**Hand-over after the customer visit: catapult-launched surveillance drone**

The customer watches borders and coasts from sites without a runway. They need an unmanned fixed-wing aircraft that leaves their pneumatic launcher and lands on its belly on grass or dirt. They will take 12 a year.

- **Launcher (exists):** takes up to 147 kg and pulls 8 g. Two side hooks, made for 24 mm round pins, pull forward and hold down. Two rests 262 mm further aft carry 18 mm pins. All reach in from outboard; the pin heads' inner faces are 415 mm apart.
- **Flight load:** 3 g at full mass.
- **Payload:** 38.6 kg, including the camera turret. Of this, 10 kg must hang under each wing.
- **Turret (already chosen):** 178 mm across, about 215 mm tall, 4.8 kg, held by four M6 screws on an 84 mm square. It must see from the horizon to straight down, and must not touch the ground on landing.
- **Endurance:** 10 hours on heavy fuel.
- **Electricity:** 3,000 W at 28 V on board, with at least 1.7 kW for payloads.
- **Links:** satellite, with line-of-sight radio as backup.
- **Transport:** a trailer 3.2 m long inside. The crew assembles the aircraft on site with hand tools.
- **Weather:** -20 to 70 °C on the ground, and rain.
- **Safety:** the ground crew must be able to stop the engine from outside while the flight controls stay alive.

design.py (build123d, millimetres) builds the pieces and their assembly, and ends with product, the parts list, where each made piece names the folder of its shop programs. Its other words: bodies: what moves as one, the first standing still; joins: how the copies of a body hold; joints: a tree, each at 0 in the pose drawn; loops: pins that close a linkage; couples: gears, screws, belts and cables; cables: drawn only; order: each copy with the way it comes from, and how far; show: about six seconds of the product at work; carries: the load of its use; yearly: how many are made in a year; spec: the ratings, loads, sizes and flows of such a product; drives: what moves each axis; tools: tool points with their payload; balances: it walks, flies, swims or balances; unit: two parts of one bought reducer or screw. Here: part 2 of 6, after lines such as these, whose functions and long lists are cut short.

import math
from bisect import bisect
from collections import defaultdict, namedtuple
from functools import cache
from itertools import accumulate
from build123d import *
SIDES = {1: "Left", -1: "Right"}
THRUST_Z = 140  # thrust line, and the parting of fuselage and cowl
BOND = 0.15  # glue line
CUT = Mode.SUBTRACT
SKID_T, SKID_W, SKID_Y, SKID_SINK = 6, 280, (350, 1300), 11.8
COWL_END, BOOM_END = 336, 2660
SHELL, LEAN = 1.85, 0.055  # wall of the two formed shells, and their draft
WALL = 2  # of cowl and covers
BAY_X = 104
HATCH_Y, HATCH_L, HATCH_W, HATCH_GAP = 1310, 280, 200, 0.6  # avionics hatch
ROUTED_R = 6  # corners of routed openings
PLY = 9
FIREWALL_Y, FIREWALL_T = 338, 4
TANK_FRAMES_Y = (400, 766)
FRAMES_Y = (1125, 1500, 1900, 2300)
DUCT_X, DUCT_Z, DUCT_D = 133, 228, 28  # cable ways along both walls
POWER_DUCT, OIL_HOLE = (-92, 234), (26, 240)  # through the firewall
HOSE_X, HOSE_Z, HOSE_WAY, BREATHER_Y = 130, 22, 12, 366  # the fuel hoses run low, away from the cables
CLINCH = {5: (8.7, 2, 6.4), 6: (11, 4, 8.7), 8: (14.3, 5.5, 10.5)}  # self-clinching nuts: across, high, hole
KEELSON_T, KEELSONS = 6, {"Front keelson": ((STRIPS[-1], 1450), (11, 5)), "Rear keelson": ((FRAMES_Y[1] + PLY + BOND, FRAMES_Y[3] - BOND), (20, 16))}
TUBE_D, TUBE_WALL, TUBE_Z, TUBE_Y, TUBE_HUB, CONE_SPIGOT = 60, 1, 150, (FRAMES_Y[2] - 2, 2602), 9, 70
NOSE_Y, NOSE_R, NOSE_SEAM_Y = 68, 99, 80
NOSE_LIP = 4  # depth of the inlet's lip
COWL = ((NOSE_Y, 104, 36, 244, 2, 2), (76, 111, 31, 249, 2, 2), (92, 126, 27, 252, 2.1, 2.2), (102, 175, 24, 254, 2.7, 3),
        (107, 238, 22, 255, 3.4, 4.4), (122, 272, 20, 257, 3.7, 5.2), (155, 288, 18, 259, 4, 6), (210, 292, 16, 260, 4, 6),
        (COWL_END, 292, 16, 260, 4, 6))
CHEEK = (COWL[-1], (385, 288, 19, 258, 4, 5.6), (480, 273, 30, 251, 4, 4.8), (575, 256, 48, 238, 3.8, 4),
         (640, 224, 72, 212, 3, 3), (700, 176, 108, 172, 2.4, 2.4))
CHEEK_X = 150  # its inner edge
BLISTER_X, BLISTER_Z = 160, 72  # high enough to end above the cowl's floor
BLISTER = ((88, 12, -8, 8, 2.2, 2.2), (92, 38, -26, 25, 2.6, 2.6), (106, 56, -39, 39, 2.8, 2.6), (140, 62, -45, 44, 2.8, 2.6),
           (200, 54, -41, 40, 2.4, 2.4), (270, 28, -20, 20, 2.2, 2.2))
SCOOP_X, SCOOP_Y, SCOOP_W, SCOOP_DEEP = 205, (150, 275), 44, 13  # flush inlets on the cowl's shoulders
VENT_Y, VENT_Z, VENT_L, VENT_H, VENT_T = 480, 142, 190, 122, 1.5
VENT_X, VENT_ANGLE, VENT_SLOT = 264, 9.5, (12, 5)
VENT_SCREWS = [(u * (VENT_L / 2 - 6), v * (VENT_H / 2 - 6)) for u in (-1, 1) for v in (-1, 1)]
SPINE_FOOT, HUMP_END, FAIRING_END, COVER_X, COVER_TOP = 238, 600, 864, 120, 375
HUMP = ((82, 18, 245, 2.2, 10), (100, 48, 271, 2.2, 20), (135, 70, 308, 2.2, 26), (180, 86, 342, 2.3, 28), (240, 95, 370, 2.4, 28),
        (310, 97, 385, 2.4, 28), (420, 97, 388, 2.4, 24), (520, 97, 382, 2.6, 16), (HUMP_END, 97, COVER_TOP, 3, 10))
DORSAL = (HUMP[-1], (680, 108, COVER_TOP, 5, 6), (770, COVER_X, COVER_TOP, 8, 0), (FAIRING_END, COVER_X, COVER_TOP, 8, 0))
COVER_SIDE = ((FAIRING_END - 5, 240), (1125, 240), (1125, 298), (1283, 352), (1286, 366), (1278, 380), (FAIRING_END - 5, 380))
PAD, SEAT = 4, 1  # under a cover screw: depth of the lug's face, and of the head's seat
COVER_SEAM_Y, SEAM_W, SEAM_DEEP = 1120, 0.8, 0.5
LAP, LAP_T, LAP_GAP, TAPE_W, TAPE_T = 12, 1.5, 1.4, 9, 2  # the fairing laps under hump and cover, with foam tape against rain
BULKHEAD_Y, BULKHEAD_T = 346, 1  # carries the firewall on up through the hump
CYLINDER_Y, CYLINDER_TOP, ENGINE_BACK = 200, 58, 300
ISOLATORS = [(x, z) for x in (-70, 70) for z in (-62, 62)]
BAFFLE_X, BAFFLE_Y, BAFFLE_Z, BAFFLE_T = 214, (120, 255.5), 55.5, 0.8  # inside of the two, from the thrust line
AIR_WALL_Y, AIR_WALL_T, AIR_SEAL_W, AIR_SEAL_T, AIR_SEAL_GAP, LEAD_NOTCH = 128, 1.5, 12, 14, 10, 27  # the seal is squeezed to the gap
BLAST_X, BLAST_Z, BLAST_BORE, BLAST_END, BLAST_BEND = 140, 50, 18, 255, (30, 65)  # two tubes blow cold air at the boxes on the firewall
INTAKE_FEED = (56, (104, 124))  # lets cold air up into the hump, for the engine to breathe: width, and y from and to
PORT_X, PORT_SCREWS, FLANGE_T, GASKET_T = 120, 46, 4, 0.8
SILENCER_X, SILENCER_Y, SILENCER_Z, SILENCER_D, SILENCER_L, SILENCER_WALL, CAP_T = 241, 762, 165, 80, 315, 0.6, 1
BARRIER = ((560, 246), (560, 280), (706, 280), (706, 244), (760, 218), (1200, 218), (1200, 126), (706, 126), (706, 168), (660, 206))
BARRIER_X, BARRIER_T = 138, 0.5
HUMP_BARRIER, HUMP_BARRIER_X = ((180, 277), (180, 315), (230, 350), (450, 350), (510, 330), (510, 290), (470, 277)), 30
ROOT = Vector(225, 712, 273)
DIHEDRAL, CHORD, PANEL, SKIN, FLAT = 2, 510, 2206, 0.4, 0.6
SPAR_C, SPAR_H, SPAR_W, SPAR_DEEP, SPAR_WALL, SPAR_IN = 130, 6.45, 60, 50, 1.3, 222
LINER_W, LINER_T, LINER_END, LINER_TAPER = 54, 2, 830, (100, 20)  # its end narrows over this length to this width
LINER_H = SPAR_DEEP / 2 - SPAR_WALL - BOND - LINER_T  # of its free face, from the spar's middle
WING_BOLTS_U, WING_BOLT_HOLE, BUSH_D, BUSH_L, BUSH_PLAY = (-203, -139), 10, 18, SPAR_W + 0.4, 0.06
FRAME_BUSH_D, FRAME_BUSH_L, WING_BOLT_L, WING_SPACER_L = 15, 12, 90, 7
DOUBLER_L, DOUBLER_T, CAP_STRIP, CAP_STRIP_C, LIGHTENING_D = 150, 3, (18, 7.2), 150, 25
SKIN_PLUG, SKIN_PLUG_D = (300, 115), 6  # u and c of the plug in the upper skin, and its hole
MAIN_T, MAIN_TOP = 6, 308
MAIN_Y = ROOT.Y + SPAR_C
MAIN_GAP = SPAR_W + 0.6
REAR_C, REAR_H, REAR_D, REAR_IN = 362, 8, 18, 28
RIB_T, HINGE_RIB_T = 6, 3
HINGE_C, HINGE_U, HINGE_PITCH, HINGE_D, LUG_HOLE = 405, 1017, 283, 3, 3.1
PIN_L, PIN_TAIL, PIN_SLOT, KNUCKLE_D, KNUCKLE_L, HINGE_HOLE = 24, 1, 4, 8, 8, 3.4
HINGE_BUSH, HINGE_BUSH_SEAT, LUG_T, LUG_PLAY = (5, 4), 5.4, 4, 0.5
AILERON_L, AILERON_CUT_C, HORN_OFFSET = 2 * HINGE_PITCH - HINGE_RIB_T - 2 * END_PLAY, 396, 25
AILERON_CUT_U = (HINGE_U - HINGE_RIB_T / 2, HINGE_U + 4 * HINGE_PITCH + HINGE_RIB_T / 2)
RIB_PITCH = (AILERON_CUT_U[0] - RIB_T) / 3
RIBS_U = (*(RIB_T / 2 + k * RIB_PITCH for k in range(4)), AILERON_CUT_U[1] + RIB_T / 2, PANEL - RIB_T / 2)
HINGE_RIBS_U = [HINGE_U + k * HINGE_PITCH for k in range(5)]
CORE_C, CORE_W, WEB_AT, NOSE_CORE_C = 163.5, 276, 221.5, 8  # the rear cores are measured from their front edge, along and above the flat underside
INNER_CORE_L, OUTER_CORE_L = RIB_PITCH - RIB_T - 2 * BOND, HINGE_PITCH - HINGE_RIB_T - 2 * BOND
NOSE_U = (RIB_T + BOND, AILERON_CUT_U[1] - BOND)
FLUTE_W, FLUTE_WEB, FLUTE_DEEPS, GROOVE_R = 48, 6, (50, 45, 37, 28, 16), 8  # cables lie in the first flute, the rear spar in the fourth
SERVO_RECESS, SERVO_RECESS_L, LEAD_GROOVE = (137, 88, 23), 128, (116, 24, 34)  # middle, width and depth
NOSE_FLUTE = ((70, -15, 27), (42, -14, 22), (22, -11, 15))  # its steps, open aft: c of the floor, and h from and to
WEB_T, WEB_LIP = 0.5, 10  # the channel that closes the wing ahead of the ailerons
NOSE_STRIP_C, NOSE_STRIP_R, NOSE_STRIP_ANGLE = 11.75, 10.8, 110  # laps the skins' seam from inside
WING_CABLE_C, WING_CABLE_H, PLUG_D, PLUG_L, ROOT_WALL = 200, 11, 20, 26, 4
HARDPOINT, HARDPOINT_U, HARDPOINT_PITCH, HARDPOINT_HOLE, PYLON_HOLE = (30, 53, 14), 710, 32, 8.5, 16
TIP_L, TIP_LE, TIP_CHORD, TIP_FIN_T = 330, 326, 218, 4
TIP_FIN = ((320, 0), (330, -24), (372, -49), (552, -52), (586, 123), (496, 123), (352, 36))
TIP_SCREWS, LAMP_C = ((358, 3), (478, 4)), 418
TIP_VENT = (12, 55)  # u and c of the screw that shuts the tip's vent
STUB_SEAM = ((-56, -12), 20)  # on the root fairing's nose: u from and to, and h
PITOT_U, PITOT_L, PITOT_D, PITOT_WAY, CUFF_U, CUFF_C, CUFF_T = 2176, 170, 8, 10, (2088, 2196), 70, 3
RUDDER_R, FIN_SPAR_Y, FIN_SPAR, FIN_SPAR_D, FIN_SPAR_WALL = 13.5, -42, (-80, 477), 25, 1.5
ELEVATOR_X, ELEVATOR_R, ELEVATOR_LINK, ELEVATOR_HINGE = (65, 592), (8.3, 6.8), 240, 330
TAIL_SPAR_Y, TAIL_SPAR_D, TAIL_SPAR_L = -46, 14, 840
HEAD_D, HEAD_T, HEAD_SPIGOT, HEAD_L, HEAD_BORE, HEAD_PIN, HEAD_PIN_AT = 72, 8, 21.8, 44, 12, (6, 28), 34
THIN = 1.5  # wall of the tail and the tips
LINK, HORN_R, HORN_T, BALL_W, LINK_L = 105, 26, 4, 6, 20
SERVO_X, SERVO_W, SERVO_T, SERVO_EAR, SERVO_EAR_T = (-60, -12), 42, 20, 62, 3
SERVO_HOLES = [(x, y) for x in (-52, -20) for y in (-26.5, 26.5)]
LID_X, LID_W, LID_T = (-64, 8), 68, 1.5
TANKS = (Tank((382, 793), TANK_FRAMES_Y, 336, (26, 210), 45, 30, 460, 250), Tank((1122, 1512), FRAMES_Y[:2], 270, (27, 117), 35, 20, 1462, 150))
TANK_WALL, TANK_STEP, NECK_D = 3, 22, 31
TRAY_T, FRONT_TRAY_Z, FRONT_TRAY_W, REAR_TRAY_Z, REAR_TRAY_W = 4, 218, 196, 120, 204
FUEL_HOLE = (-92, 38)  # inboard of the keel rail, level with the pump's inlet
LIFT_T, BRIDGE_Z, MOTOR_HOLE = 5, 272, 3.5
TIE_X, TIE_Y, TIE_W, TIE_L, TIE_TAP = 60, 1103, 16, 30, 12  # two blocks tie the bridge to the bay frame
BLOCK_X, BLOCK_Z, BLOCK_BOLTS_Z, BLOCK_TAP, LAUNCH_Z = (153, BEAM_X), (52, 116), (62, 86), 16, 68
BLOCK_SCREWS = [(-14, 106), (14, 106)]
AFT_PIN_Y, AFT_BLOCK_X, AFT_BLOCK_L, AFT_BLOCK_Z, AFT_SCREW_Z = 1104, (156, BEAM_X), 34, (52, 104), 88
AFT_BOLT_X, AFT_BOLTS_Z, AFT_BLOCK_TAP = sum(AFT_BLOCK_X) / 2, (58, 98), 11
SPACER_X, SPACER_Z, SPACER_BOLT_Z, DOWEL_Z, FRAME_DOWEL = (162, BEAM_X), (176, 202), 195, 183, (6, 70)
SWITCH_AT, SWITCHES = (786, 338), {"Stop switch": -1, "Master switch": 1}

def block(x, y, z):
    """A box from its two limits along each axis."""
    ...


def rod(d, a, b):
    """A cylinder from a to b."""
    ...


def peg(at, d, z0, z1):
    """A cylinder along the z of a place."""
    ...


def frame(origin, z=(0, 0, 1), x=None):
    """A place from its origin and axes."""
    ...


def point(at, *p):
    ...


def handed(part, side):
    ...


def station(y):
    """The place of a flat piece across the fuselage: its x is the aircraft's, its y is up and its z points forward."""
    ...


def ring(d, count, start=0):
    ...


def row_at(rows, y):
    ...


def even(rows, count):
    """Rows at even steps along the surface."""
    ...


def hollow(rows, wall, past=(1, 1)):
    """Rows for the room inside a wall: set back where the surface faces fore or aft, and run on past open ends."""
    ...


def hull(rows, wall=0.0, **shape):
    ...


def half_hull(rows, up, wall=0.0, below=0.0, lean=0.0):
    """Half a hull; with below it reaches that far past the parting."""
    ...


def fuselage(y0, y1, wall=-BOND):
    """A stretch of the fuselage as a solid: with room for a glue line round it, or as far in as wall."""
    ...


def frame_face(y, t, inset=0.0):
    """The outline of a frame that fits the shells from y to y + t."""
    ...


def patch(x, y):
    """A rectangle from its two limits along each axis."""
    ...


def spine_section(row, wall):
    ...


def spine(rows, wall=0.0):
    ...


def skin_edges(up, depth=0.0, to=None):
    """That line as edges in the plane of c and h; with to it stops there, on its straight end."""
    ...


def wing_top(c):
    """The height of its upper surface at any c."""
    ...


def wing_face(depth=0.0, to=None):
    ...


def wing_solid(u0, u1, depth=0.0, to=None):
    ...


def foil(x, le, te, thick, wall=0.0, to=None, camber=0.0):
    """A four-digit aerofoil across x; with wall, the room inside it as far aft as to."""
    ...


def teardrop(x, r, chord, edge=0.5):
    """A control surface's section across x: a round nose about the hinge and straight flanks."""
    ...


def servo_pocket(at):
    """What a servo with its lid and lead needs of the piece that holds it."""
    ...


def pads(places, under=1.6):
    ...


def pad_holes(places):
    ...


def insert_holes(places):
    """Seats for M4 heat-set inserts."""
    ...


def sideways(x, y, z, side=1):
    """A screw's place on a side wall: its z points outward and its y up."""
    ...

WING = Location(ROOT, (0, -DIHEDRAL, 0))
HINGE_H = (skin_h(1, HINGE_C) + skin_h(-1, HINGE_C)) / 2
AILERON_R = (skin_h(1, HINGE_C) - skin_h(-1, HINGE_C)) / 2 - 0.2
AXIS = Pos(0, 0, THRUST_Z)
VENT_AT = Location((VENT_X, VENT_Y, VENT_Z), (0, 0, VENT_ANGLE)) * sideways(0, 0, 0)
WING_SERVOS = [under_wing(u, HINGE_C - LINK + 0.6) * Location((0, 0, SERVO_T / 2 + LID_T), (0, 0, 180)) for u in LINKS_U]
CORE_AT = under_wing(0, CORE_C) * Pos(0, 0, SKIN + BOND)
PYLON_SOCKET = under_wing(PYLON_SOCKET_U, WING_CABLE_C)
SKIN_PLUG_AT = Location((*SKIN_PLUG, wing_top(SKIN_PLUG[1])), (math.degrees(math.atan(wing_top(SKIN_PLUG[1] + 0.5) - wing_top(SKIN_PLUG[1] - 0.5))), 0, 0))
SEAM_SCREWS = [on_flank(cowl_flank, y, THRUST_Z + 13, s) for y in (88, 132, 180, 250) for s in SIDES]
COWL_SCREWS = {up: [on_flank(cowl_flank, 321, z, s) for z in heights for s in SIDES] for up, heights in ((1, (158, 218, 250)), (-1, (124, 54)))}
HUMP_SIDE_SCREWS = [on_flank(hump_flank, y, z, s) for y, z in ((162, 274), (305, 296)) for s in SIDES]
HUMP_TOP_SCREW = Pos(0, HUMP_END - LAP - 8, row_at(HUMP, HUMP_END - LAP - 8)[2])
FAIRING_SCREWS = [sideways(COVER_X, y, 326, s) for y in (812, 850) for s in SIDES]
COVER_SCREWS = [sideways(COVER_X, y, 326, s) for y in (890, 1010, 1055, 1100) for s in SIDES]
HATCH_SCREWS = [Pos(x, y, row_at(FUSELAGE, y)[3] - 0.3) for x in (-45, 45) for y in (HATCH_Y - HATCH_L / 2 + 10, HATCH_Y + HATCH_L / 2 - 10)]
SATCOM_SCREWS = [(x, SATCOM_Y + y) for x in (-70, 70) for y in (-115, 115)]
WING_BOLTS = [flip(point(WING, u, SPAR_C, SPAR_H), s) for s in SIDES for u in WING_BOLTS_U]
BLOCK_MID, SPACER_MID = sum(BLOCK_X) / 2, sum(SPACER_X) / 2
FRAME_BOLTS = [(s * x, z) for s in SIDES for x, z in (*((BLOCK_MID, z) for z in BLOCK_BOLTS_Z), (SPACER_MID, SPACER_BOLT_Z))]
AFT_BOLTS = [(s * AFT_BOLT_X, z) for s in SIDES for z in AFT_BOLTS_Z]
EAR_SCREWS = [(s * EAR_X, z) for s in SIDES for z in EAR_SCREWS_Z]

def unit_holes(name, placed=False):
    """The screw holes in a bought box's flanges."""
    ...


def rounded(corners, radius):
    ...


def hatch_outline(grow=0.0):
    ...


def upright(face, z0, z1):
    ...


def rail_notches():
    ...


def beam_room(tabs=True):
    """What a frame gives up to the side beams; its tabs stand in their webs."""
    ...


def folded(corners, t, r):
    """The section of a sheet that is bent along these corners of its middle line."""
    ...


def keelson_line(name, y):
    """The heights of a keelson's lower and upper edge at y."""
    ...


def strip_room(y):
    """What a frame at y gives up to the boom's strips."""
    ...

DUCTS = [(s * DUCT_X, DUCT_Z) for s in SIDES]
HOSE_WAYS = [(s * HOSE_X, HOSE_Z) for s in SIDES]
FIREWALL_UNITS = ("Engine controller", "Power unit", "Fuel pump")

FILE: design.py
@cache
def make_firewall():
    with BuildPart() as wall:
        with BuildSketch():
            add(frame_face(FIREWALL_Y, FIREWALL_T))
            with Locations(*DUCTS, POWER_DUCT):
                Circle(DUCT_D / 2, mode=CUT)
            with Locations(*[(x, THRUST_Z + z) for x, z in ISOLATORS]):
                Circle(CLINCH[8][2] / 2, mode=CUT)
            with Locations(FUEL_HOLE, OIL_HOLE):
                Circle(HOSE_WAY / 2, mode=CUT)
            with Locations(*[p for name in FIREWALL_UNITS for p in unit_holes(name, True)]):
                Circle(2, mode=CUT)
        extrude(amount=FIREWALL_T)
        with Locations(*[(x, z, FIREWALL_T) for x, z in EAR_SCREWS]):
            CounterSinkHole(2.75, SKID_SINK / 2, counter_sink_angle=90)
    return wall.part


def tank_seat(tank):
    """The opening in a frame for a tank's stepped end."""
    w, h = tank.w / 2 - TANK_STEP + 0.5, (tank.z[1] - tank.z[0]) / 2 - TANK_STEP + 0.5
    return Pos(0, sum(tank.z) / 2) * rounded([(-w, -h), (w, -h), (w, h), (-w, h)], tank.end_corner)


@cache
def make_tank_frame(k):
    """Carries one end of the front tank, and the front tray in its notch."""
    sides = beam_room()
    with BuildPart() as former:
        with BuildSketch():
            add(frame_face(TANK_FRAMES_Y[k], PLY))
            add(tank_seat(TANKS[0]), mode=CUT)
            with Locations(*HOSE_WAYS):
                Circle(HOSE_WAY / 2, mode=CUT)
            with Locations((0, FRONT_TRAY_Z + 50)):
                Rectangle(FRONT_TRAY_W + 2 * BOND, 100, mode=CUT)
            with Locations(*DUCTS):
                Circle(DUCT_D / 2, mode=CUT)
            add(rail_notches(), mode=CUT)
            add(sides, mode=CUT)
        extrude(amount=PLY)
    return former.part


MAIN_FRAMES_Y = (MAIN_Y - MAIN_GAP / 2 - MAIN_T, MAIN_Y + MAIN_GAP / 2)


@cache
def make_main_frame():
    """The two spars are bolted between two of these; their upper beams carry the wing's moment through."""
    sides = beam_room(tabs=False)
    with BuildPart() as main:
        with BuildSketch():
            add(frame_face(MAIN_FRAMES_Y[0], MAIN_T, -0.08))
            with Locations((0, MAIN_TOP - 30)):
                RectangleRounded(2 * BAY_X - 4, 60, 8)
            with Locations((0, 125)):
                RectangleRounded(2 * BLOCK_X[0] - 6, 170, 45, mode=CUT)
            with Locations((0, 205)):
                RectangleRounded(190, 70, 25, mode=CUT)
            with Locations(*DUCTS):
                Circle(DUCT_D / 2, mode=CUT)
            with Locations(*HOSE_WAYS):
                Circle(HOSE_WAY / 2, mode=CUT)
            with Locations(*[(p.X, p.Z) for p in WING_BOLTS]):
                Circle(FRAME_BUSH_D / 2, mode=CUT)
            with Locations(*FRAME_BOLTS):
                Circle(3.3, mode=CUT)
            with Locations(*[(s * SPACER_MID, DOWEL_Z) for s in SIDES]):
                Circle(FRAME_DOWEL[0] / 2, mode=CUT)
            add(rail_notches(), mode=CUT)
            add(sides, mode=CUT)
        extrude(amount=MAIN_T)
    return main.part


@cache
def make_frame(k):
    """Ring frames behind the turret bay; the first two carry the rear tank in their sills and the rear tray on them, the others the boom's tube."""
    y = FRAMES_Y[k]
    window, sides = frame_face(y, PLY, 20 if k < 3 else 14), strip_room(y) if k else beam_room()
    if k == 0:
        window = (window & patch((-158, 158), (0, 300))) - patch((-TIE_X - TIE_W, TIE_X + TIE_W), (BRIDGE_Z - TIE_W - 4, 300))
    if k > 1:
        bore = Pos(0, TUBE_Z) * Face(Wire.make_circle(TUBE_D / 2 + BOND))
        window = window.cut(Pos(0, TUBE_Z) * Face(Wire.make_circle(TUBE_D / 2 + TUBE_HUB)), patch((-100, 100), (0, TUBE_Z + TUBE_HUB)), patch((-TUBE_HUB, TUBE_HUB), (0, 300)))
        sides.append(bore)
    if k == 2:
        sides.append(patch((-KEELSON_T / 2 - BOND, KEELSON_T / 2 + BOND), (0, keelson_line("Rear keelson", y + PLY)[1] + BOND)))
    with BuildPart() as former:
        with BuildSketch():
            add(frame_face(y, PLY, (0, -0.14, -0.05, -0.05)[k]))  # where the shells taper, the rear edge meets them and glue fills the wedge
            add(window, mode=CUT)
            if k < 2:
                with BuildSketch(mode=Mode.PRIVATE) as sill:
                    add(frame_face(y, PLY, 10))
                    with Locations((0, REAR_TRAY_Z / 2)):
                        Rectangle(400, REAR_TRAY_Z, mode=Mode.INTERSECT)
                    add(tank_seat(TANKS[1]), mode=CUT)
                add(sill.sketch)
            if k == 0:
                add(rail_notches(), mode=CUT)
                with Locations(*[(s * TIE_X, BRIDGE_Z - TIE_W / 2) for s in SIDES], *AFT_BOLTS):
                    Circle(2.75, mode=CUT)
            add(sides, mode=CUT)
        extrude(amount=PLY)
    return former.part


def end_taps(heights):
    return [rod(6, (0, s * MAIN_GAP / 2, z), (0, s * (MAIN_GAP / 2 - BLOCK_TAP), z)) for s in (-1, 1) for z in heights]


@cache
def make_launch_block():
    """Spaces the main frames, and hands a launch pin's load to the side beam"""
    half = (BLOCK_X[1] - BLOCK_X[0]) / 2
    with BuildPart() as spacer:
        add(block((-half, half), (-MAIN_GAP / 2, MAIN_GAP / 2), BLOCK_Z))
        add(end_taps(BLOCK_BOLTS_Z), mode=CUT)
        add([rod(d, (-half, y, z), (half, y, z)) for d, y, z in ((LAUNCH_PINS["Launch pin"]["thread"], 0, LAUNCH_Z), *((6, y, z) for y, z in BLOCK_SCREWS))], mode=CUT)
    return spacer.part


@cache
def make_aft_block():
    """Hands an aft pin's load to the side beam, and its twist to the bay frame. Its origin lies on that frame, in line with the screws"""
    half, y = (AFT_BLOCK_X[1] - AFT_BLOCK_X[0]) / 2, AFT_PIN_Y - FRAMES_Y[0]
    with BuildPart() as pad:
        add(block((-half, half), (-AFT_BLOCK_L, 0), AFT_BLOCK_Z))
        add([along(5, -AFT_BLOCK_TAP, 0, 0, z) for z in AFT_BOLTS_Z], mode=CUT)
        add([rod(d, (-half, y, z), (half, y, z)) for d, z in ((LAUNCH_PINS["Aft launch pin"]["thread"], LAUNCH_Z), (6, AFT_SCREW_Z))], mode=CUT)
    return pad.part


@cache
def make_frame_spacer():
    """Holds the main frames to a side beam near the wing; its dowel keeps their bolt holes in line"""
    half = (SPACER_X[1] - SPACER_X[0]) / 2
    with BuildPart() as spacer:
        add(block((-half, half), (-MAIN_GAP / 2, MAIN_GAP / 2), SPACER_Z))
        add(end_taps([SPACER_BOLT_Z]), mode=CUT)
        add([rod(6, (-half, 0, SPACER_BOLT_Z), (half, 0, SPACER_BOLT_Z)), along(FRAME_DOWEL[0], -MAIN_GAP, MAIN_GAP, 0, DOWEL_Z)], mode=CUT)
    return spacer.part


LAUNCH_PINS = {"Launch pin": dict(y=MAIN_Y, thread=16, length=24, relief=(13, 3), neck=24, reach=28, head=30, head_t=4, spanner=16),
               "Aft launch pin": dict(y=AFT_PIN_Y, thread=12, length=20, relief=(9.4, 3), neck=18, reach=28, head=24, head_t=4, spanner=11)}
SPANNER_D, SPANNER_DEEP = 4, 6


@cache
def make_launch_pin(name):
    """The launcher's hooks drive the front pins and hold them down; the aft ones lie on its rests. All reach in from outboard, under the silencers"""
    p = LAUNCH_PINS[name]
    with BuildPart() as pin:
        with BuildSketch(Plane.XZ):
            Polygon((0, -p["length"]), (p["thread"] / 2 - 1, -p["length"]), (p["thread"] / 2, 1 - p["length"]), (p["thread"] / 2, -p["relief"][1]),
                    (p["relief"][0] / 2, -p["relief"][1]), (p["relief"][0] / 2, 0), (p["neck"] / 2, 0), (p["neck"] / 2, p["reach"]), (p["head"] / 2, p["reach"]),
                    (p["head"] / 2, p["reach"] + p["head_t"]), (0, p["reach"] + p["head_t"]), align=None)
        revolve(axis=Axis.Z)
        with Locations(*[(x, y, p["reach"] + p["head_t"]) for x, y in ring(p["spanner"], 2)]):
            Hole(SPANNER_D / 2, SPANNER_DEEP)  # for a pin spanner
    return pin.part


@cache
def make_hatch():
    y0, y1 = HATCH_Y - HATCH_L / 2 - 30, HATCH_Y + HATCH_L / 2 + 30
    with BuildPart() as hatch:
        add(upright(hatch_outline(), 240, 320))
        add(fuselage(y0, y1, 0), mode=Mode.INTERSECT)
        add(fuselage(y0, y1, SHELL), mode=CUT)
        add(pads(HATCH_SCREWS, 0.8))
        add(pad_holes(HATCH_SCREWS), mode=CUT)
    return hatch.part


@cache
def make_hatch_frame():
    y0, y1 = HATCH_Y - HATCH_L / 2 - 30, HATCH_Y + HATCH_L / 2 + 30
    with BuildPart() as rim:
        add(upright(hatch_outline(14) - hatch_outline(-18), 240, 320))
        add(fuselage(y0, y1, SHELL + BOND), mode=Mode.INTERSECT)
        add(fuselage(y0, y1, SHELL + 4.5), mode=CUT)
        add([peg(at, 14, -PAD, 1) for at in HATCH_SCREWS], mode=CUT)
        add([peg(at, 17, -PAD - 10, -PAD) for at in HATCH_SCREWS])
        add(insert_holes(HATCH_SCREWS), mode=CUT)
    return rim.part


@cache
def make_heat_barrier(side):
    if side < 0:
        return handed(make_heat_barrier(1), side)
    y0, y1 = min(BARRIER)[0] - 20, max(BARRIER)[0] + 20
    with BuildPart() as foil_sheet:
        with BuildSketch(Plane.YZ.offset(BARRIER_X)):
            Polygon(*BARRIER, align=None)
        extrude(amount=100, dir=(1, 0, 0))
        add(fuselage(y0, y1, -BOND - BARRIER_T), mode=Mode.INTERSECT)
        add(fuselage(y0, y1), mode=CUT)
    return foil_sheet.part


# ---- Cowl and covers ----

COWL_ROWS, HUMP_LUG_FOOT = even(COWL, 22), 257.5


def exhaust_openings():
    slot = rounded([(-33, -31), (33, -31), (33, 31), (-33, 31)], 28)
    return [Pos(s * PORT_X, CYLINDER_Y) * upright(slot, 225, 274) for s in SIDES]


def air_wall():
    """Stands across the cowl; the flange of its window presses on the baffles' seal."""
    x, z = (v + BAFFLE_T + AIR_SEAL_GAP for v in (BAFFLE_X, BAFFLE_Z))
    box = lambda x, y, z: AXIS * block((-x, x), (AIR_WALL_Y - y, AIR_WALL_Y + y), (-z, z))
    return box(320, AIR_WALL_T / 2, 160).fuse(box(x + AIR_WALL_T, AIR_SEAL_W / 2 + 1, z + AIR_WALL_T)).cut(box(x, AIR_SEAL_W, z))


def blast_tube(side, d, start):
    with BuildPart() as tube:
        with BuildLine(Plane.YZ.offset(side * BLAST_X)) as path:
            Line((start, BLAST_Z), (BLAST_END, BLAST_Z))
            JernArc((BLAST_END, BLAST_Z), (1, 0), BLAST_BEND[0], BLAST_BEND[1] + AIR_WALL_Y - start)
        with BuildSketch(Plane.XZ.offset(-start)):
            with Locations((side * BLAST_X, BLAST_Z)):
                Circle(d / 2)
        sweep(path=path.wire())
    return tube.part


def cowl_half(up):
    """Its outside, and the room behind the inlet's lip."""
    room = half_hull(hollow(COWL_ROWS, WALL), up, WALL, 1)
    return half_hull(COWL_ROWS, up), room.cut(nose_slice(0, NOSE_Y + NOSE_LIP))


def nose_slice(y0, y1):
    return block((-150, 150), (y0, y1), (0, 280))


def nose_inlet():
    return AXIS * rod(2 * NOSE_R, (0, 0, 0), (0, NOSE_SEAM_Y, 0))


def nose_seam(up):
    return nose_slice(NOSE_SEAM_Y, NOSE_SEAM_Y + SEAM_W).cut(half_hull(COWL_ROWS, up, SEAM_DEEP, 1))


def scoop(side, grow=0.0):
    """A flush inlet: a ramp that widens and deepens toward its lip."""
    top = 254
    ends = [(SCOOP_Y[0] - grow, 4, 0), (SCOOP_Y[1] + grow, SCOOP_W / 2, SCOOP_DEEP + 4)]
    return Solid.make_loft([Wire.make_polygon([(side * SCOOP_X + k * (w + grow), y, z) for k, z in ((-1, top - deep - grow), (1, top - 7 - deep - grow), (1, 270), (-1, 270))])
                            for y, w, deep in ends], True)


@cache
def make_upper_cowl():
    outer, room = cowl_half(1)
    wall, (feed, (y0, y1)) = air_wall().cut(*(at * block((-8, 8), (-30, 8), (-PAD - 11, 5)) for at in SEAM_SCREWS)), INTAKE_FEED
    with BuildPart() as cowl:
        add(outer)
        add(room.cut(wall, *(scoop(s, 2) for s in SIDES)), mode=CUT)
        add(upright(rounded([(-feed / 2, y0), (feed / 2, y0), (feed / 2, y1), (-feed / 2, y1)], ROUTED_R), 240, 280), mode=CUT)
        add([scoop(s) for s in SIDES], mode=CUT)
        add([block((s * (SCOOP_X - 18), s * (SCOOP_X + 10)), (SCOOP_Y[1] - 1, SCOOP_Y[1] + 3), (237, 246)) for s in SIDES], mode=CUT)
        add(upright(rounded([(-52, 175), (52, 175), (76, 240), (76, 322), (-76, 322), (-76, 240)], 12), 240, 280), mode=CUT)  # for the intake
        add([*exhaust_openings(), nose_inlet(), nose_seam(1)], mode=CUT)
        add([at * block((-8, 8), (HUMP_LUG_FOOT - at.position.Z, 6), (-PAD - 10, -PAD)) for at in HUMP_SIDE_SCREWS])
        add(pads(SEAM_SCREWS + COWL_SCREWS[1]))
        add(pad_holes(SEAM_SCREWS + COWL_SCREWS[1]) + insert_holes(HUMP_SIDE_SCREWS), mode=CUT)
    return cowl.part


@cache
def make_lower_cowl():
    outer, room = cowl_half(-1)
    rows, at = even(BLISTER, 12), Pos(BLISTER_X, 0, BLISTER_Z)
    stays = [block((s * BLAST_X - 1, s * BLAST_X + 1), (BLAST_END - 25, BLAST_END - 5), (0, BLAST_Z)) for s in SIDES]
    inside = air_wall().fuse(*stays, *(blast_tube(s, BLAST_BORE + 2 * AIR_WALL_T, AIR_WALL_Y) for s in SIDES))
    rooms = [r.cut(inside) for r in (room, at * hull(hollow(rows, WALL, (-WALL, -WALL)), WALL, mid=0, count=6))]
    bores = [blast_tube(s, BLAST_BORE, AIR_WALL_Y - 2) for s in SIDES]
    with BuildPart() as cowl:
        add([outer, at * hull(rows, mid=0, count=6)])
        add(rooms, mode=CUT)
        add([nose_inlet(), nose_seam(-1), *bores], mode=CUT)
        for at in SEAM_SCREWS:
            add([at * block((-7, 7), (-28, 7), (-PAD - 10, -PAD)), at * block((-7, 7), (-28, -14), (-PAD - 1, -1.4))])
        add(pads(COWL_SCREWS[-1]))
        add(pad_holes(COWL_SCREWS[-1]) + insert_holes(SEAM_SCREWS), mode=CUT)
    return cowl.part


@cache
def make_cheek(side):
    """Leads the cooling air from the cowl to the side vent."""
    if side < 0:
        return handed(make_cheek(1), side)
    rows = even(CHEEK, 12)
    screws = COWL_SCREWS[1][::2] + COWL_SCREWS[-1][::2]
    vent = lambda grow, z0, z1: VENT_AT * block((-VENT_L / 2 - grow, VENT_L / 2 + grow), (-VENT_H / 2 - grow, VENT_H / 2 + grow), (z0, z1))
    with BuildPart() as cheek:
        add(hull(rows))
        add(block((CHEEK_X, 320), (COWL_END + 0.4, 720), (0, 300)), mode=Mode.INTERSECT)
        room = hull(hollow(rows, WALL), WALL).cut(vent(2.5, -10, 40), block((-320, CHEEK_X + WALL), (300, 720), (0, 300)))
        add(room, mode=CUT)
        add([vent(0.4, 0, 40), vent(-12, -20, 1)], mode=CUT)
        add([VENT_AT * rod(2.4, (u, v, 1), (u, v, -11)) for u, v in VENT_SCREWS], mode=CUT)
        add(fuselage(COWL_END, 730), mode=CUT)
        for at in screws:
            add([at * block((-7, 28), (-6, 6), (-PAD - 10, -PAD)), at * block((16, 28), (-6, 6), (-PAD - 1, 0.3 - WALL))])
        add(insert_holes(screws), mode=CUT)
    return cheek.part


@cache
def make_vent_screen():
    with BuildPart() as screen:
        with BuildSketch():
            RectangleRounded(VENT_L, VENT_H, 3)
            with GridLocations(14, 7, 12, 14):
                Rectangle(*VENT_SLOT, mode=CUT)
            with Locations(*VENT_SCREWS):
                Circle(1.6, mode=CUT)
        extrude(amount=VENT_T)
    return screen.part


@cache
def make_hump():
    rows = even(HUMP, 16)
    screws, seat = HUMP_SIDE_SCREWS + [HUMP_TOP_SCREW], row_at(HUMP, BULKHEAD_Y + BULKHEAD_T + BOND)
    ledge = (Face(spine_section(seat, WALL / 2)) - Face(spine_section(seat, WALL + 9))).face()  # for the bulkhead
    with BuildPart() as hump:
        add(spine(rows))
        add(spine(hollow(rows, WALL)[1:], WALL), mode=CUT)
        add(Solid.extrude(ledge, (0, 2, 0)))
        add(Pos(0, -0.2, 0.4) * half_hull([*COWL_ROWS[:-1], (COWL_END + 1, *COWL[-1][1:])], 1), mode=CUT)
        add(fuselage(COWL_END, 730, -0.4), mode=CUT)
        add(exhaust_openings(), mode=CUT)
        add(pads(screws))
        add(pad_holes(screws), mode=CUT)
    return hump.part


@cache
def make_hump_barrier(side):
    if side < 0:
        return handed(make_hump_barrier(1), side)
    rows = even(HUMP, 16)
    with BuildPart() as foil_sheet:
        with BuildSketch(Plane.YZ.offset(HUMP_BARRIER_X)):
            Polygon(*HUMP_BARRIER, align=None)
        extrude(amount=100, dir=(1, 0, 0))
        add(spine(rows, -BOND - BARRIER_T), mode=Mode.INTERSECT)
        add(spine(rows, -BOND), mode=CUT)
        add([peg(at, 10, -3, 3) for at in HUMP_SIDE_SCREWS], mode=CUT)
    return foil_sheet.part


@cache
def make_hump_bulkhead():
    """Shuts the engine bay off from fuel and electrics where the hump bridges the firewall."""
    row = (0, *row_at(HUMP, BULKHEAD_Y)[1:])
    inside, deck = station(0).inverse() * Face(spine_section(row, WALL + 1)), frame_face(BULKHEAD_Y, BULKHEAD_T, -SHELL - BOND - 0.5)
    with BuildPart() as bulkhead:
        with BuildSketch():
            add(inside)
            add(deck, mode=CUT)
        extrude(amount=BULKHEAD_T)
    return bulkhead.part


def wing_roots():
    return [handed(WING * wing_solid(-150, 0, -0.4), s) for s in SIDES]


LAPS = {"Hump tape": (HUMP_END + 0.4, -1), "Cover tape": (FAIRING_END, 1)}  # the fairing's ends, and the way that each lap points


def hoop(y0, y1, outer, inner):
    """A band between two depths under the outside of hump and covers."""
    y0, y1 = sorted((y0, y1))
    if y0 < HUMP_END:
        rows = hollow(even(HUMP, 16), WALL)[1:]
        return (spine(rows, outer) & block((-200, 200), (y0, min(y1, HUMP_END + 0.9)), (200, 400))).cut(spine(rows, inner))
    rows = lambda past: [(y, *row_at(DORSAL, min(y, FAIRING_END))[1:]) for y in (y0 - past, y1 + past)]
    return spine(rows(0), outer).cut(spine(rows(0.5), inner))


@cache
def make_lap_tape(name):
    """Drawn as it lies free; the cover over it squeezes it by 30%."""
    end, toward = LAPS[name]
    middle, seat = end + toward * (LAP + 1) / 2, WALL + LAP_GAP
    with BuildPart() as tape:
        add(hoop(end - toward, end + toward * LAP, seat - TAPE_T, seat))
        add(block((-200, 200), (middle - TAPE_W / 2, middle + TAPE_W / 2), (200, 400)), mode=Mode.INTERSECT)
        add([fuselage(570, 900, -0.4), *wing_roots()], mode=CUT)
    return tape.part


@cache
def make_dorsal_fairing():
    rows = even(((HUMP_END + 0.4, *DORSAL[0][1:]), *DORSAL[1:]), 16)
    seat = WALL + LAP_GAP
    laps = [band for end, toward in LAPS.values() for band in (hoop(end - toward, end + toward * LAP, seat, seat + LAP_T), hoop(end - 2.5 * toward, end - 0.2 * toward, WALL / 2, seat + LAP_T + 1))]
    with BuildPart() as fairing:
        add(spine(rows))
        add(spine(hollow(rows, WALL), WALL), mode=CUT)
        add(laps)
        add(fuselage(570, 900, -0.4), mode=CUT)
        add(wing_roots(), mode=CUT)
        add([HUMP_TOP_SCREW * block((-8, 8), y, (-PAD - 10, top)) for y, top in (((-7, 7), -PAD), ((0, LAP + 20), -PAD - LAP_T), ((LAP + 9, LAP + 20), -WALL - 0.5))])
        add(pads(FAIRING_SCREWS))
        add(pad_holes(FAIRING_SCREWS) + insert_holes([HUMP_TOP_SCREW]), mode=CUT)
        for switch in (sideways(COVER_X, *SWITCH_AT, s) for s in SIDES):
            add(peg(switch, 18, -2.4, 0.6))
            add([peg(switch, 6.3, -5, 2), peg(switch, 18, -6, -2.4)], mode=CUT)
    return fairing.part

@cache
def make_dorsal_cover():
    """The radome of the satellite terminal."""
    length = lambda wall: Solid.extrude(Face(spine_section((FAIRING_END + 0.4 - wall, *DORSAL[-1][1:]), wall)), (0, 440, 0))
    side = Face(Wire.make_polygon([(-150, y, z) for y, z in COVER_SIDE]))
    outside, floor = (Face(spine_section((COVER_SEAM_Y, *DORSAL[-1][1:]), wall)) for wall in (-1, SEAM_DEEP))
    with BuildPart() as cover:
        add(length(0))
        add(Solid.extrude(side, (300, 0, 0)), mode=Mode.INTERSECT)
        add(length(WALL) & Solid.extrude(Face(side.outer_wire().offset_2d(-WALL, Kind.INTERSECTION)), (300, 0, 0)), mode=CUT)
        add(Solid.extrude((outside - floor).face(), (0, SEAM_W, 0)), mode=CUT)
        add(fuselage(830, 1200, -0.4), mode=CUT)
        add(wing_roots(), mode=CUT)
        add(pads(COVER_SCREWS) + [rod(14, (x, y, COVER_TOP - 9), (x, y, COVER_TOP - 1.5)) for x, y in SATCOM_SCREWS])
        add(pad_holes(COVER_SCREWS) + [c for x, y in SATCOM_SCREWS for c in (rod(8.5, (x, y, COVER_TOP - 3), (x, y, 400)), rod(4.5, (x, y, 340), (x, y, 400)))], mode=CUT)
    return cover.part


@cache
def make_root_fairing(side):
    """The wing's stub: it takes the rear spar's end, and carries the lugs of the dorsal covers.

    The main frames place the wing, so the spar's way is loose and flared, and the rear spar's socket is a slot that only sets the incidence.
    """
    if side < 0:
        return handed(make_root_fairing(1), side)
    screws = FAIRING_SCREWS[::2] + COVER_SCREWS[::2]
    slot = lambda d, u: WING * Plane.YZ.offset(u).location * Pos(REAR_C, REAR_H) * rounded([(x * (d / 2 + 1.5), y * d / 2) for x, y in ((-1, -1), (1, -1), (1, 1), (-1, 1))], d / 2 - 1)
    gate = lambda wide, high, u: WING * Plane.YZ.offset(u).location * Pos(SPAR_C, SPAR_H) * Face.make_rect(SPAR_W + 2 * wide, SPAR_DEEP + 2 * high)
    through = lambda *faces: Solid.make_loft([f.outer_wire() for f in faces], True)
    (u0, u1), h = STUB_SEAM
    seam = block((u0, u1), (0, SPAR_C), (h, h + SEAM_W)).cut(wing_solid(u0 - 1, u1 + 1, SEAM_DEEP, 470))
    with BuildPart() as stub:
        add(WING * wing_solid(-135, -0.3))
        add(WING * block((-135, -0.3), (SPAR_C - SPAR_W / 2 - 4, SPAR_C + SPAR_W / 2 + 4), (SPAR_H - SPAR_DEEP / 2 - 2.4, SPAR_H - SPAR_DEEP / 2)))  # floor of the spar's way
        add(WING * wing_solid(-140, -ROOT_WALL, 2, 470), mode=CUT)
        add(through(slot(REAR_D + 6, -REAR_IN - 5), slot(REAR_D + 6, -2)))
        add([through(slot(REAR_D + 0.3, -REAR_IN - 1), slot(REAR_D + 0.3, -3), slot(REAR_D + 4, 0)), through(gate(0.8, 0.5, -140), gate(0.8, 0.5, -3), gate(2.8, 1.5, 0)),
             WING * rod(PLUG_D + 0.3, (-6, WING_CABLE_C, WING_CABLE_H), (1, WING_CABLE_C, WING_CABLE_H))], mode=CUT)
        add([block((0, BAY_X + 1), (600, 1300), (200, 400)), WING * seam], mode=CUT)
        for at in screws:
            y = at.position.Y
            foot = point(WING, COVER_X - PAD - 10 - ROOT.X, y - ROOT.Y, wing_top(y - ROOT.Y)).Z - 1.6
            add(block((COVER_X - PAD - 10, COVER_X - PAD), (y - 6, y + 6), (foot, at.position.Z + 6)))
        add(fuselage(680, 1260), mode=CUT)
        stop = MAIN_FRAMES_Y[1] + MAIN_T + BOND
        add(block((BAY_X + 2, BAY_X + 14), (stop, stop + 4), (270, MAIN_TOP - 0.5)))  # bonded to the rear main frame, which places the stub
        add(insert_holes(screws), mode=CUT)
    return stub.part


# ---- Wing ----

HARDPOINT_HOLES = (-HARDPOINT_PITCH / 2, HARDPOINT_PITCH / 2)


def wing_skin_cuts(up, side):
    """What is cut from a skin: u from and to, c from and to."""
    cuts = [(*AILERON_CUT_U, AILERON_CUT_C, CHORD + 1)]
    return cuts + [(PITOT_U - 6, PITOT_U + 6, -1, 7)] * (side > 0)


@cache
def make_wing_skin(up, side):
    outer, inner = skin_edges(up), skin_edges(up, SKIN)
    section = Face(Wire([*outer, Edge.make_line(outer[-1] @ 1, inner[-1] @ 1), *inner, Edge.make_line(inner[0] @ 0, outer[0] @ 0)]))
    with BuildPart() as skin:
        extrude(Plane.YZ * section, PANEL, dir=(1, 0, 0))
        add([block((u0, u1), (c0, c1), (-40, 60)) for u0, u1, c0, c1 in wing_skin_cuts(up, side)], mode=CUT)
        if up < 0:
            add([servo_pocket(at)[0] for at in WING_SERVOS], mode=CUT)
            add([rod(PYLON_HOLE, (HARDPOINT_U, SPAR_C + c, -30), (HARDPOINT_U, SPAR_C + c, 0)) for c in HARDPOINT_HOLES], mode=CUT)
            add(peg(PYLON_SOCKET, PYLON_HOLE, -1, 1), mode=CUT)
        else:
            add(peg(SKIN_PLUG_AT, SKIN_PLUG_D, -1, 1), mode=CUT)
    return handed(skin.part, side)


# Through both webs: diameter and u. The lightening holes keep clear of the ribs, the hardpoint and the liner's end
SPAR_HOLES = [*((BUSH_D, u) for u in WING_BOLTS_U), (PITOT_WAY, PITOT_U),
              *((LIGHTENING_D, u) for u in range(380, 2120, 45) if min(abs(u - v) for v in (*RIBS_U, *HINGE_RIBS_U, HARDPOINT_U, LINER_END)) > 22)]


@cache
def make_main_spar():
    with BuildPart() as spar:
        with BuildSketch(Plane.YZ.offset(-SPAR_IN)):
            Rectangle(SPAR_W, SPAR_DEEP)
            Rectangle(SPAR_W - 2 * SPAR_WALL, SPAR_DEEP - 2 * SPAR_WALL, mode=CUT)
        extrude(amount=SPAR_IN + PANEL)
        add([rod(d, (u, -SPAR_W, 0), (u, SPAR_W, 0)) for d, u in SPAR_HOLES], mode=CUT)
        add([rod(HARDPOINT_HOLE, (HARDPOINT_U, c, -SPAR_DEEP), (HARDPOINT_U, c, 0)) for c in HARDPOINT_HOLES], mode=CUT)
    return spar.part


@cache
def make_spar_liner():
    """The same piece serves both flanges; with the two, the spar bears 230 MPa at 3 g."""
    half = [(-SPAR_IN, LINER_W / 2), (LINER_END - LINER_TAPER[0], LINER_W / 2), (LINER_END, LINER_TAPER[1] / 2)]
    with BuildPart() as liner:
        with BuildSketch():
            Polygon(*[(u, -c) for u, c in half], *half[::-1], align=None)
            with Locations(*[(HARDPOINT_U, c) for c in HARDPOINT_HOLES]):
                Circle(HARDPOINT_HOLE / 2, mode=CUT)
        extrude(amount=LINER_T / 2, both=True)
    return liner.part


@cache
def make_spar_doubler():
    """Bonded inside a web at the root, between the liners, where the wing bolts bear with 34 kN at 3 g."""
    with BuildPart() as doubler:
        with BuildSketch():
            with Locations((DOUBLER_L / 2 - SPAR_IN, 0)):
                RectangleRounded(DOUBLER_L, 2 * LINER_H - 0.8, 3)
            with Locations(*[(u, 0) for u in WING_BOLTS_U]):
                Circle(BUSH_D / 2, mode=CUT)
        extrude(amount=DOUBLER_T / 2, both=True)
    return doubler.part


@cache
def make_cap_strip():
    """Bonds the upper skin to the spar, and hands it the skin's whole load at the root. Its grain runs along the span."""
    with BuildPart() as strip:
        Box(PANEL, *CAP_STRIP, align=(Align.MIN, Align.CENTER, Align.MIN))
    return strip.part


@cache
def make_spar_bush():
    """Spreads a wing bolt's load and keeps it from crushing the spar."""
    with BuildPart() as bush:
        Cylinder((BUSH_D - BUSH_PLAY) / 2, BUSH_L)
        Hole(WING_BOLT_HOLE / 2)
        chamfer(bush.edges().filter_by(GeomType.CIRCLE), 0.5)
    return bush.part


# Lengths of stock: diameter, wall, length
STOCK = {"Rear spar": (REAR_D, 1, REAR_IN + RIB_PITCH + 2 * RIB_T), "Fin spar": (FIN_SPAR_D, FIN_SPAR_WALL, FIN_SPAR[1] - FIN_SPAR[0]), "Tail spar": (TAIL_SPAR_D, 1, TAIL_SPAR_L),
         "Silencer can": (SILENCER_D, SILENCER_WALL, SILENCER_L)}


@cache
def make_length(name):
    d, wall, length = STOCK[name]
    with BuildPart() as piece:
        with BuildSketch():
            Circle(d / 2)
            Circle(d / 2 - wall, mode=CUT)
        extrude(amount=length)
        if name == "Fin spar":
            add(rod(HEAD_PIN[0], (-d, 0, length - HEAD_PIN_AT), (d, 0, length - HEAD_PIN_AT)), mode=CUT)
    return piece.part


def rib_part(c0, c1):
    return wing_face(SKIN + BOND, 480) & Pos((c0 + c1) / 2, 0) * Face.make_rect(c1 - c0, 200)


@cache
def make_nose_rib():
    with BuildPart() as rib:
        with BuildSketch():
            add(rib_part(-1, SPAR_C - SPAR_W / 2 - BOND))
            with Locations((62, 6)):
                SlotOverall(50, 26, mode=CUT)
        extrude(amount=RIB_T / 2, both=True)
    return rib.part


def rib_holes(root=False, pin=PIN_SLOT):
    with BuildSketch() as holes:
        with Locations((WING_CABLE_C, WING_CABLE_H)):
            Circle(PLUG_D / 2 + 0.15)
        if not root:
            with Locations((WING_CABLE_C + 5, WING_CABLE_H - 1)):
                SlotOverall(66, 32)
        with Locations((295, 10)):
            SlotOverall(84, 22)
        with Locations((REAR_C, REAR_H)):
            Circle(REAR_D / 2 + 0.15)
        with Locations((HINGE_C, HINGE_H)):
            Circle(pin / 2)
    return holes.sketch


@cache
def make_wing_rib(root=False):
    holes = rib_holes(root)
    with BuildPart() as rib:
        with BuildSketch():
            add(rib_part(SPAR_C + SPAR_W / 2 + BOND, CHORD))
            add(holes, mode=CUT)
        extrude(amount=RIB_T / 2, both=True)
    return rib.part


@cache
def make_hinge_rib():
    holes = rib_holes(pin=LUG_HOLE)
    with BuildPart() as rib:
        with BuildSketch():
            add(rib_part(SPAR_C + SPAR_W / 2 + BOND, HINGE_C - 16))
            with Locations((HINGE_C - 10, HINGE_H)):
                SlotOverall(33, 13)
            add(holes, mode=CUT)
        extrude(amount=HINGE_RIB_T / 2, both=True)
    return rib.part


def core_section(y0, y1):
    """The room between the skins behind the spar, in the cores' frame."""
    inside = Plane.YZ.location.inverse() * CORE_AT.inverse() * Plane.YZ.location * wing_face(SKIN + BOND, 480)
    return (inside & patch((y0, y1), (-5, 80))).face()


def core_cuts(kind):
    """What is routed from a rear core's underside: u from and to, y from and to, and depth."""
    half = (INNER_CORE_L if kind == "Inner" else OUTER_CORE_L) / 2
    whole, pitch = (-half - 2 * GROOVE_R, half + 2 * GROOVE_R), FLUTE_W + FLUTE_WEB
    cuts = [(whole, (k * pitch + FLUTE_WEB, (k + 1) * pitch), deep) for k, deep in enumerate(FLUTE_DEEPS if kind == "Inner" else FLUTE_DEEPS[:-1])]
    if kind == "Servo":
        (y, wide, low), (u, w, deep) = SERVO_RECESS, LEAD_GROOVE
        cuts += [((whole[0], SERVO_RECESS_L - half), (y - wide / 2, y + wide / 2), low), ((u - half - w / 2, u - half + w / 2), (pitch / 2, y), deep)]
    return cuts


@cache
def make_rear_core(kind, side=1):
    """Fills a bay between two ribs. The servo's core is handed."""
    length, width = (INNER_CORE_L, CORE_W) if kind == "Inner" else (OUTER_CORE_L, WEB_AT - BOND)
    section = core_section(0, width)
    with BuildPart() as core:
        extrude(Plane.YZ * section, length / 2, both=True)
        for u, y, deep in core_cuts(kind):
            with BuildSketch(Plane.XY.offset(-1)):
                with Locations((sum(u) / 2, sum(y) / 2)):
                    RectangleRounded(u[1] - u[0], y[1] - y[0], GROOVE_R)
            extrude(amount=deep + 1, mode=CUT)
    return handed(core.part, side)


def nose_section():
    return rib_part(NOSE_CORE_C, SPAR_C - SPAR_W / 2 - BOND).face()


def cap_section():
    floor = SPAR_H + SPAR_DEEP / 2 + BOND
    return (wing_face(SKIN + BOND, 480) & patch((SPAR_C - SPAR_W / 2, CAP_STRIP_C - CAP_STRIP[0] / 2 - BOND), (floor, 60))).face()


@cache
def make_nose_core():
    section = nose_section()
    with BuildPart() as core:
        extrude(Plane.YZ * section, (NOSE_U[1] - NOSE_U[0]) / 2, both=True)
        add([block((-PANEL, PANEL), (c, SPAR_C), h) for c, *h in NOSE_FLUTE], mode=CUT)
    return core.part


@cache
def make_cap_core():
    """Lies between the spar and the upper skin, ahead of the cap strip."""
    section = cap_section()
    with BuildPart() as core:
        extrude(Plane.YZ * section, PANEL / 2, both=True)
    return core.part


@cache
def make_nose_strip():
    """Its origin lies on the axis of its curve."""
    with BuildPart() as strip:
        with BuildSketch(Plane.XY.rotated((-NOSE_STRIP_ANGLE / 2, 0, 0))):
            with Locations((0, -NOSE_STRIP_R - SKIN / 2)):
                Rectangle(NOSE_U[1] - NOSE_U[0], SKIN)
        revolve(axis=Axis.X, revolution_arc=NOSE_STRIP_ANGLE)
    return strip.part


def web_corners():
    """The aileron web's middle line: its flanges point aft, along the skins."""
    top = lambda y: core_section(y, y + 1).bounding_box().max.Y - WEB_T / 2
    y0, y1 = WEB_AT + WEB_T / 2, WEB_AT + WEB_LIP
    return [(y1, WEB_T / 2), (y0, WEB_T / 2), (y0, top(y0)), (y1, top(y1))]


@cache
def make_aileron_web():
    section = folded(web_corners(), WEB_T, WEB_T)
    with BuildPart() as web:
        extrude(Plane.YZ * section, OUTER_CORE_L / 2, both=True)
    return web.part


@cache
def make_hardpoint():
    # lies inside the spar; its two M8 threads draw a store's pylon against the spar's lower flange
    with BuildPart() as pad:
        Box(*HARDPOINT, align=(Align.CENTER, Align.CENTER, Align.MIN))
        with Locations(*[(0, c, HARDPOINT[2]) for c in HARDPOINT_HOLES]):
            Hole(4)
    return pad.part


@cache
def make_servo_bay():
    """Bonded to the lower skin, and by its end wall to the hinge rib."""
    low, rib, half = -SERVO_T / 2 - LID_T + SKIN + BOND, HORN_OFFSET - HINGE_RIB_T / 2 - BOND, LID_W / 2 + 8
    with BuildPart() as bay:
        add(block((LID_X[0] - 8, rib), (-half, half), (low, low + 3.5)))
        add([block((rib - 3, rib), (-half, half), (low, 7)), *(block((0, rib), (s * (LID_W / 2 - 4), s * (LID_W / 2 - 1)), (low, 7)) for s in (-1, 1))])
        add(block((SERVO_X[0] - 3, 4), (-LID_W / 2 + 1, LID_W / 2 - 1), (low, 7)))
        add(servo_pocket(Pos()), mode=CUT)
    return bay.part


@cache
def make_servo_lid():
    with BuildPart() as lid:
        with BuildSketch():
            with Locations((sum(LID_X) / 2, 0)):
                RectangleRounded(LID_X[1] - LID_X[0], LID_W, 2)
            with Locations((-BALL_W / 2 - HORN_T / 2, 0)):
                RectangleRounded(HORN_T + 2, 32, 1, mode=CUT)
            with Locations(*SERVO_HOLES):
                Circle(1.6, mode=CUT)
        extrude(amount=LID_T)
    return lid.part


def pin_seats(hinges, ends=(), lug=LUG_T):
    """For each pin of a control surface: x of the knuckle's face that it leaves by, and the way that it is pushed."""
    return [*((x - toward * (lug / 2 + LUG_PLAY), toward) for x, toward in hinges), *zip(ends, (-1, 1))]


def control_surface(ends, hinges, horn, inner_end=None, lug=LUG_T, end_pins=True):
    """A hollow control surface along its hinge line. Ends: x, nose radius and chord; it is notched for the hinge lugs, and has its horn at x = horn."""
    (x0, r0, c0), (x1, r1, c1) = ends
    size = lambda x: (r0 + (r1 - r0) * (x - x0) / (x1 - x0), c0 + (c1 - c0) * (x - x0) / (x1 - x0))
    room = lambda x: teardrop(x, size(x)[0] - 1.2, size(x)[1] * (1 - 1.5 / size(x)[0]) - 4, 0.4)
    walls = [*(block((x - 5, x + 5), (-20, 13), (-20, 20)) for x, _ in hinges), block((horn - 4, horn + 4), (-20, 30), (-20, 20))]
    gap, pin_ways = lug / 2 + LUG_PLAY, []
    for face, toward in pin_seats(hinges, (x0, x1) * end_pins, lug):
        tail, back, far = (face + toward * k for k in (-KNUCKLE_L, -KNUCKLE_L - PIN_L - 1, 2 * gap + KNUCKLE_L))
        walls += [rod(KNUCKLE_D, (back - 2 * toward, 0, 0), (far, 0, 0)), block((back - 1.5 * toward, face), (-PIN_SLOT / 2 - 1.2, PIN_SLOT / 2 + 1.2), (-20, 0))]
        pin_ways += [rod(HINGE_HOLE, (tail - toward, 0, 0), (face + toward * PIN_L, 0, 0)), block((back, tail), (-PIN_SLOT / 2, PIN_SLOT / 2), (-20, PIN_SLOT / 2))]
    with BuildPart() as surface:
        add(Solid.make_loft([teardrop(*end) for end in ends], True))
        add(Solid.make_loft([room(x0 + 4), room(inner_end or x1 - 4)], True).cut(*walls), mode=CUT)
        with BuildSketch(Plane.YZ.offset(horn)):
            Polygon((-5, -HORN_R), (4, -HORN_R - 2), (24, -2), (6, -2), align=None)
            with Locations((0, -HORN_R)):
                Circle(5)
                Circle(1.6, mode=CUT)
        extrude(amount=HORN_T / 2, both=True)
        add([block((x - gap, x + gap), (-20, 9), (-20, 20)) for x, _ in hinges], mode=CUT)
        add(pin_ways, mode=CUT)
        add(rod(4.5, (x0 - 1, 19, 0), (x1 + 1, 19, 0)), mode=CUT)  # lets the powder out
    return surface.part


HORN_SHIFT = BALL_W / 2 + HORN_T / 2
AILERON_ENDS, AILERON_HINGES, ELEVATOR_HINGES = (-AILERON_L / 2, AILERON_L / 2), [(0, 1)], [(ELEVATOR_HINGE, -1)]


@cache
def make_aileron(side):
    """The bush in its inner end runs on the pin that two ailerons share."""
    if side < 0:
        return handed(make_aileron(1), side)
    chord, x = math.hypot(CHORD - HINGE_C, HINGE_H), AILERON_ENDS[0]
    surface = control_surface([(end, AILERON_R, chord) for end in AILERON_ENDS], AILERON_HINGES, HORN_OFFSET + HORN_SHIFT, lug=HINGE_RIB_T)
    with BuildPart() as aileron:
        add(surface)
        add(rod(HINGE_BUSH_SEAT, (x - 1, 0, 0), (x + HINGE_BUSH[1], 0, 0)), mode=CUT)
    return aileron.part


def tip_section(u, wall=0.0):
    le, chord = TIP_LE * u / TIP_L, CHORD + (TIP_CHORD - CHORD) * u / TIP_L
    return foil(u, le, le + chord, 58 + (30 - 58) * u / TIP_L, wall, le + 0.86 * chord if wall else None, 0.02)


def on_tip(u, c):
    """A place on the wing tip's upper surface, sunk to a flat seat; z points out."""
    top = lambda u, c: Vector((tip_section(u) & Edge.make_line((u, c, 0), (u, c, 60))).vertex())
    return frame(top(u, c), (top(u + 1, c) - top(u - 1, c)).cross(top(u, c + 1) - top(u, c - 1))) * Pos(0, 0, -SEAM_DEEP)


@cache
def make_wing_tip(side):
    if side < 0:
        return handed(make_wing_tip(1), side)
    vent = on_tip(*TIP_VENT)
    plug = lambda grow, u0, u1: block((u0, u1), (SPAR_C - SPAR_W / 2 + grow, SPAR_C + SPAR_W / 2 - grow), (SPAR_H - SPAR_DEEP / 2 + grow, SPAR_H + SPAR_DEEP / 2 - grow))
    with BuildPart() as tip:
        add(Solid.make_loft([tip_section(0), tip_section(TIP_L)], True))
        web = block((0, TIP_L), (REAR_C - 1, REAR_C + 1), (-40, 60)).cut(block((38, 230), (0, 500), (-3, 17)))
        add(Solid.make_loft([tip_section(2, THIN), tip_section(TIP_L - 14, THIN)], True).cut(peg(vent, 9, -7, 3), web), mode=CUT)
        add([rod(26, (-1, WING_CABLE_C, WING_CABLE_H), (4, WING_CABLE_C, WING_CABLE_H)),
             rod(8, (TIP_L - 16, LAMP_C, 4), (TIP_L + 1, LAMP_C, 4)), *(rod(2.8, (TIP_L - 13, c, h), (TIP_L + 1, c, h)) for c, h in TIP_SCREWS)], mode=CUT)
        add([peg(vent, 6.5, 0, 3), peg(vent, 2.4, -8, 1)], mode=CUT)
        add([plug(SPAR_WALL + BOND, -8, 1), rod(REAR_D, (-RIB_T, REAR_C, REAR_H), (1, REAR_C, REAR_H))])  # bonded into the spar's end and the last rib
    return tip.part


@cache
def make_tip_fin():
    with BuildPart() as fin:
        with BuildSketch() as outline:
            Polygon(*TIP_FIN, align=None)
            fillet(outline.vertices().filter_by(lambda v: v.X > TIP_FIN[2][0] + 1), 3)
            fillet(outline.vertices().filter_by(lambda v: v.X < TIP_FIN[2][0] + 1), 20)
            with Locations(*TIP_SCREWS):
                Circle(2, mode=CUT)
            with Locations((LAMP_C, 4)):
                Circle(4, mode=CUT)
        extrude(amount=TIP_FIN_T / 2, both=True)
    return fin.part
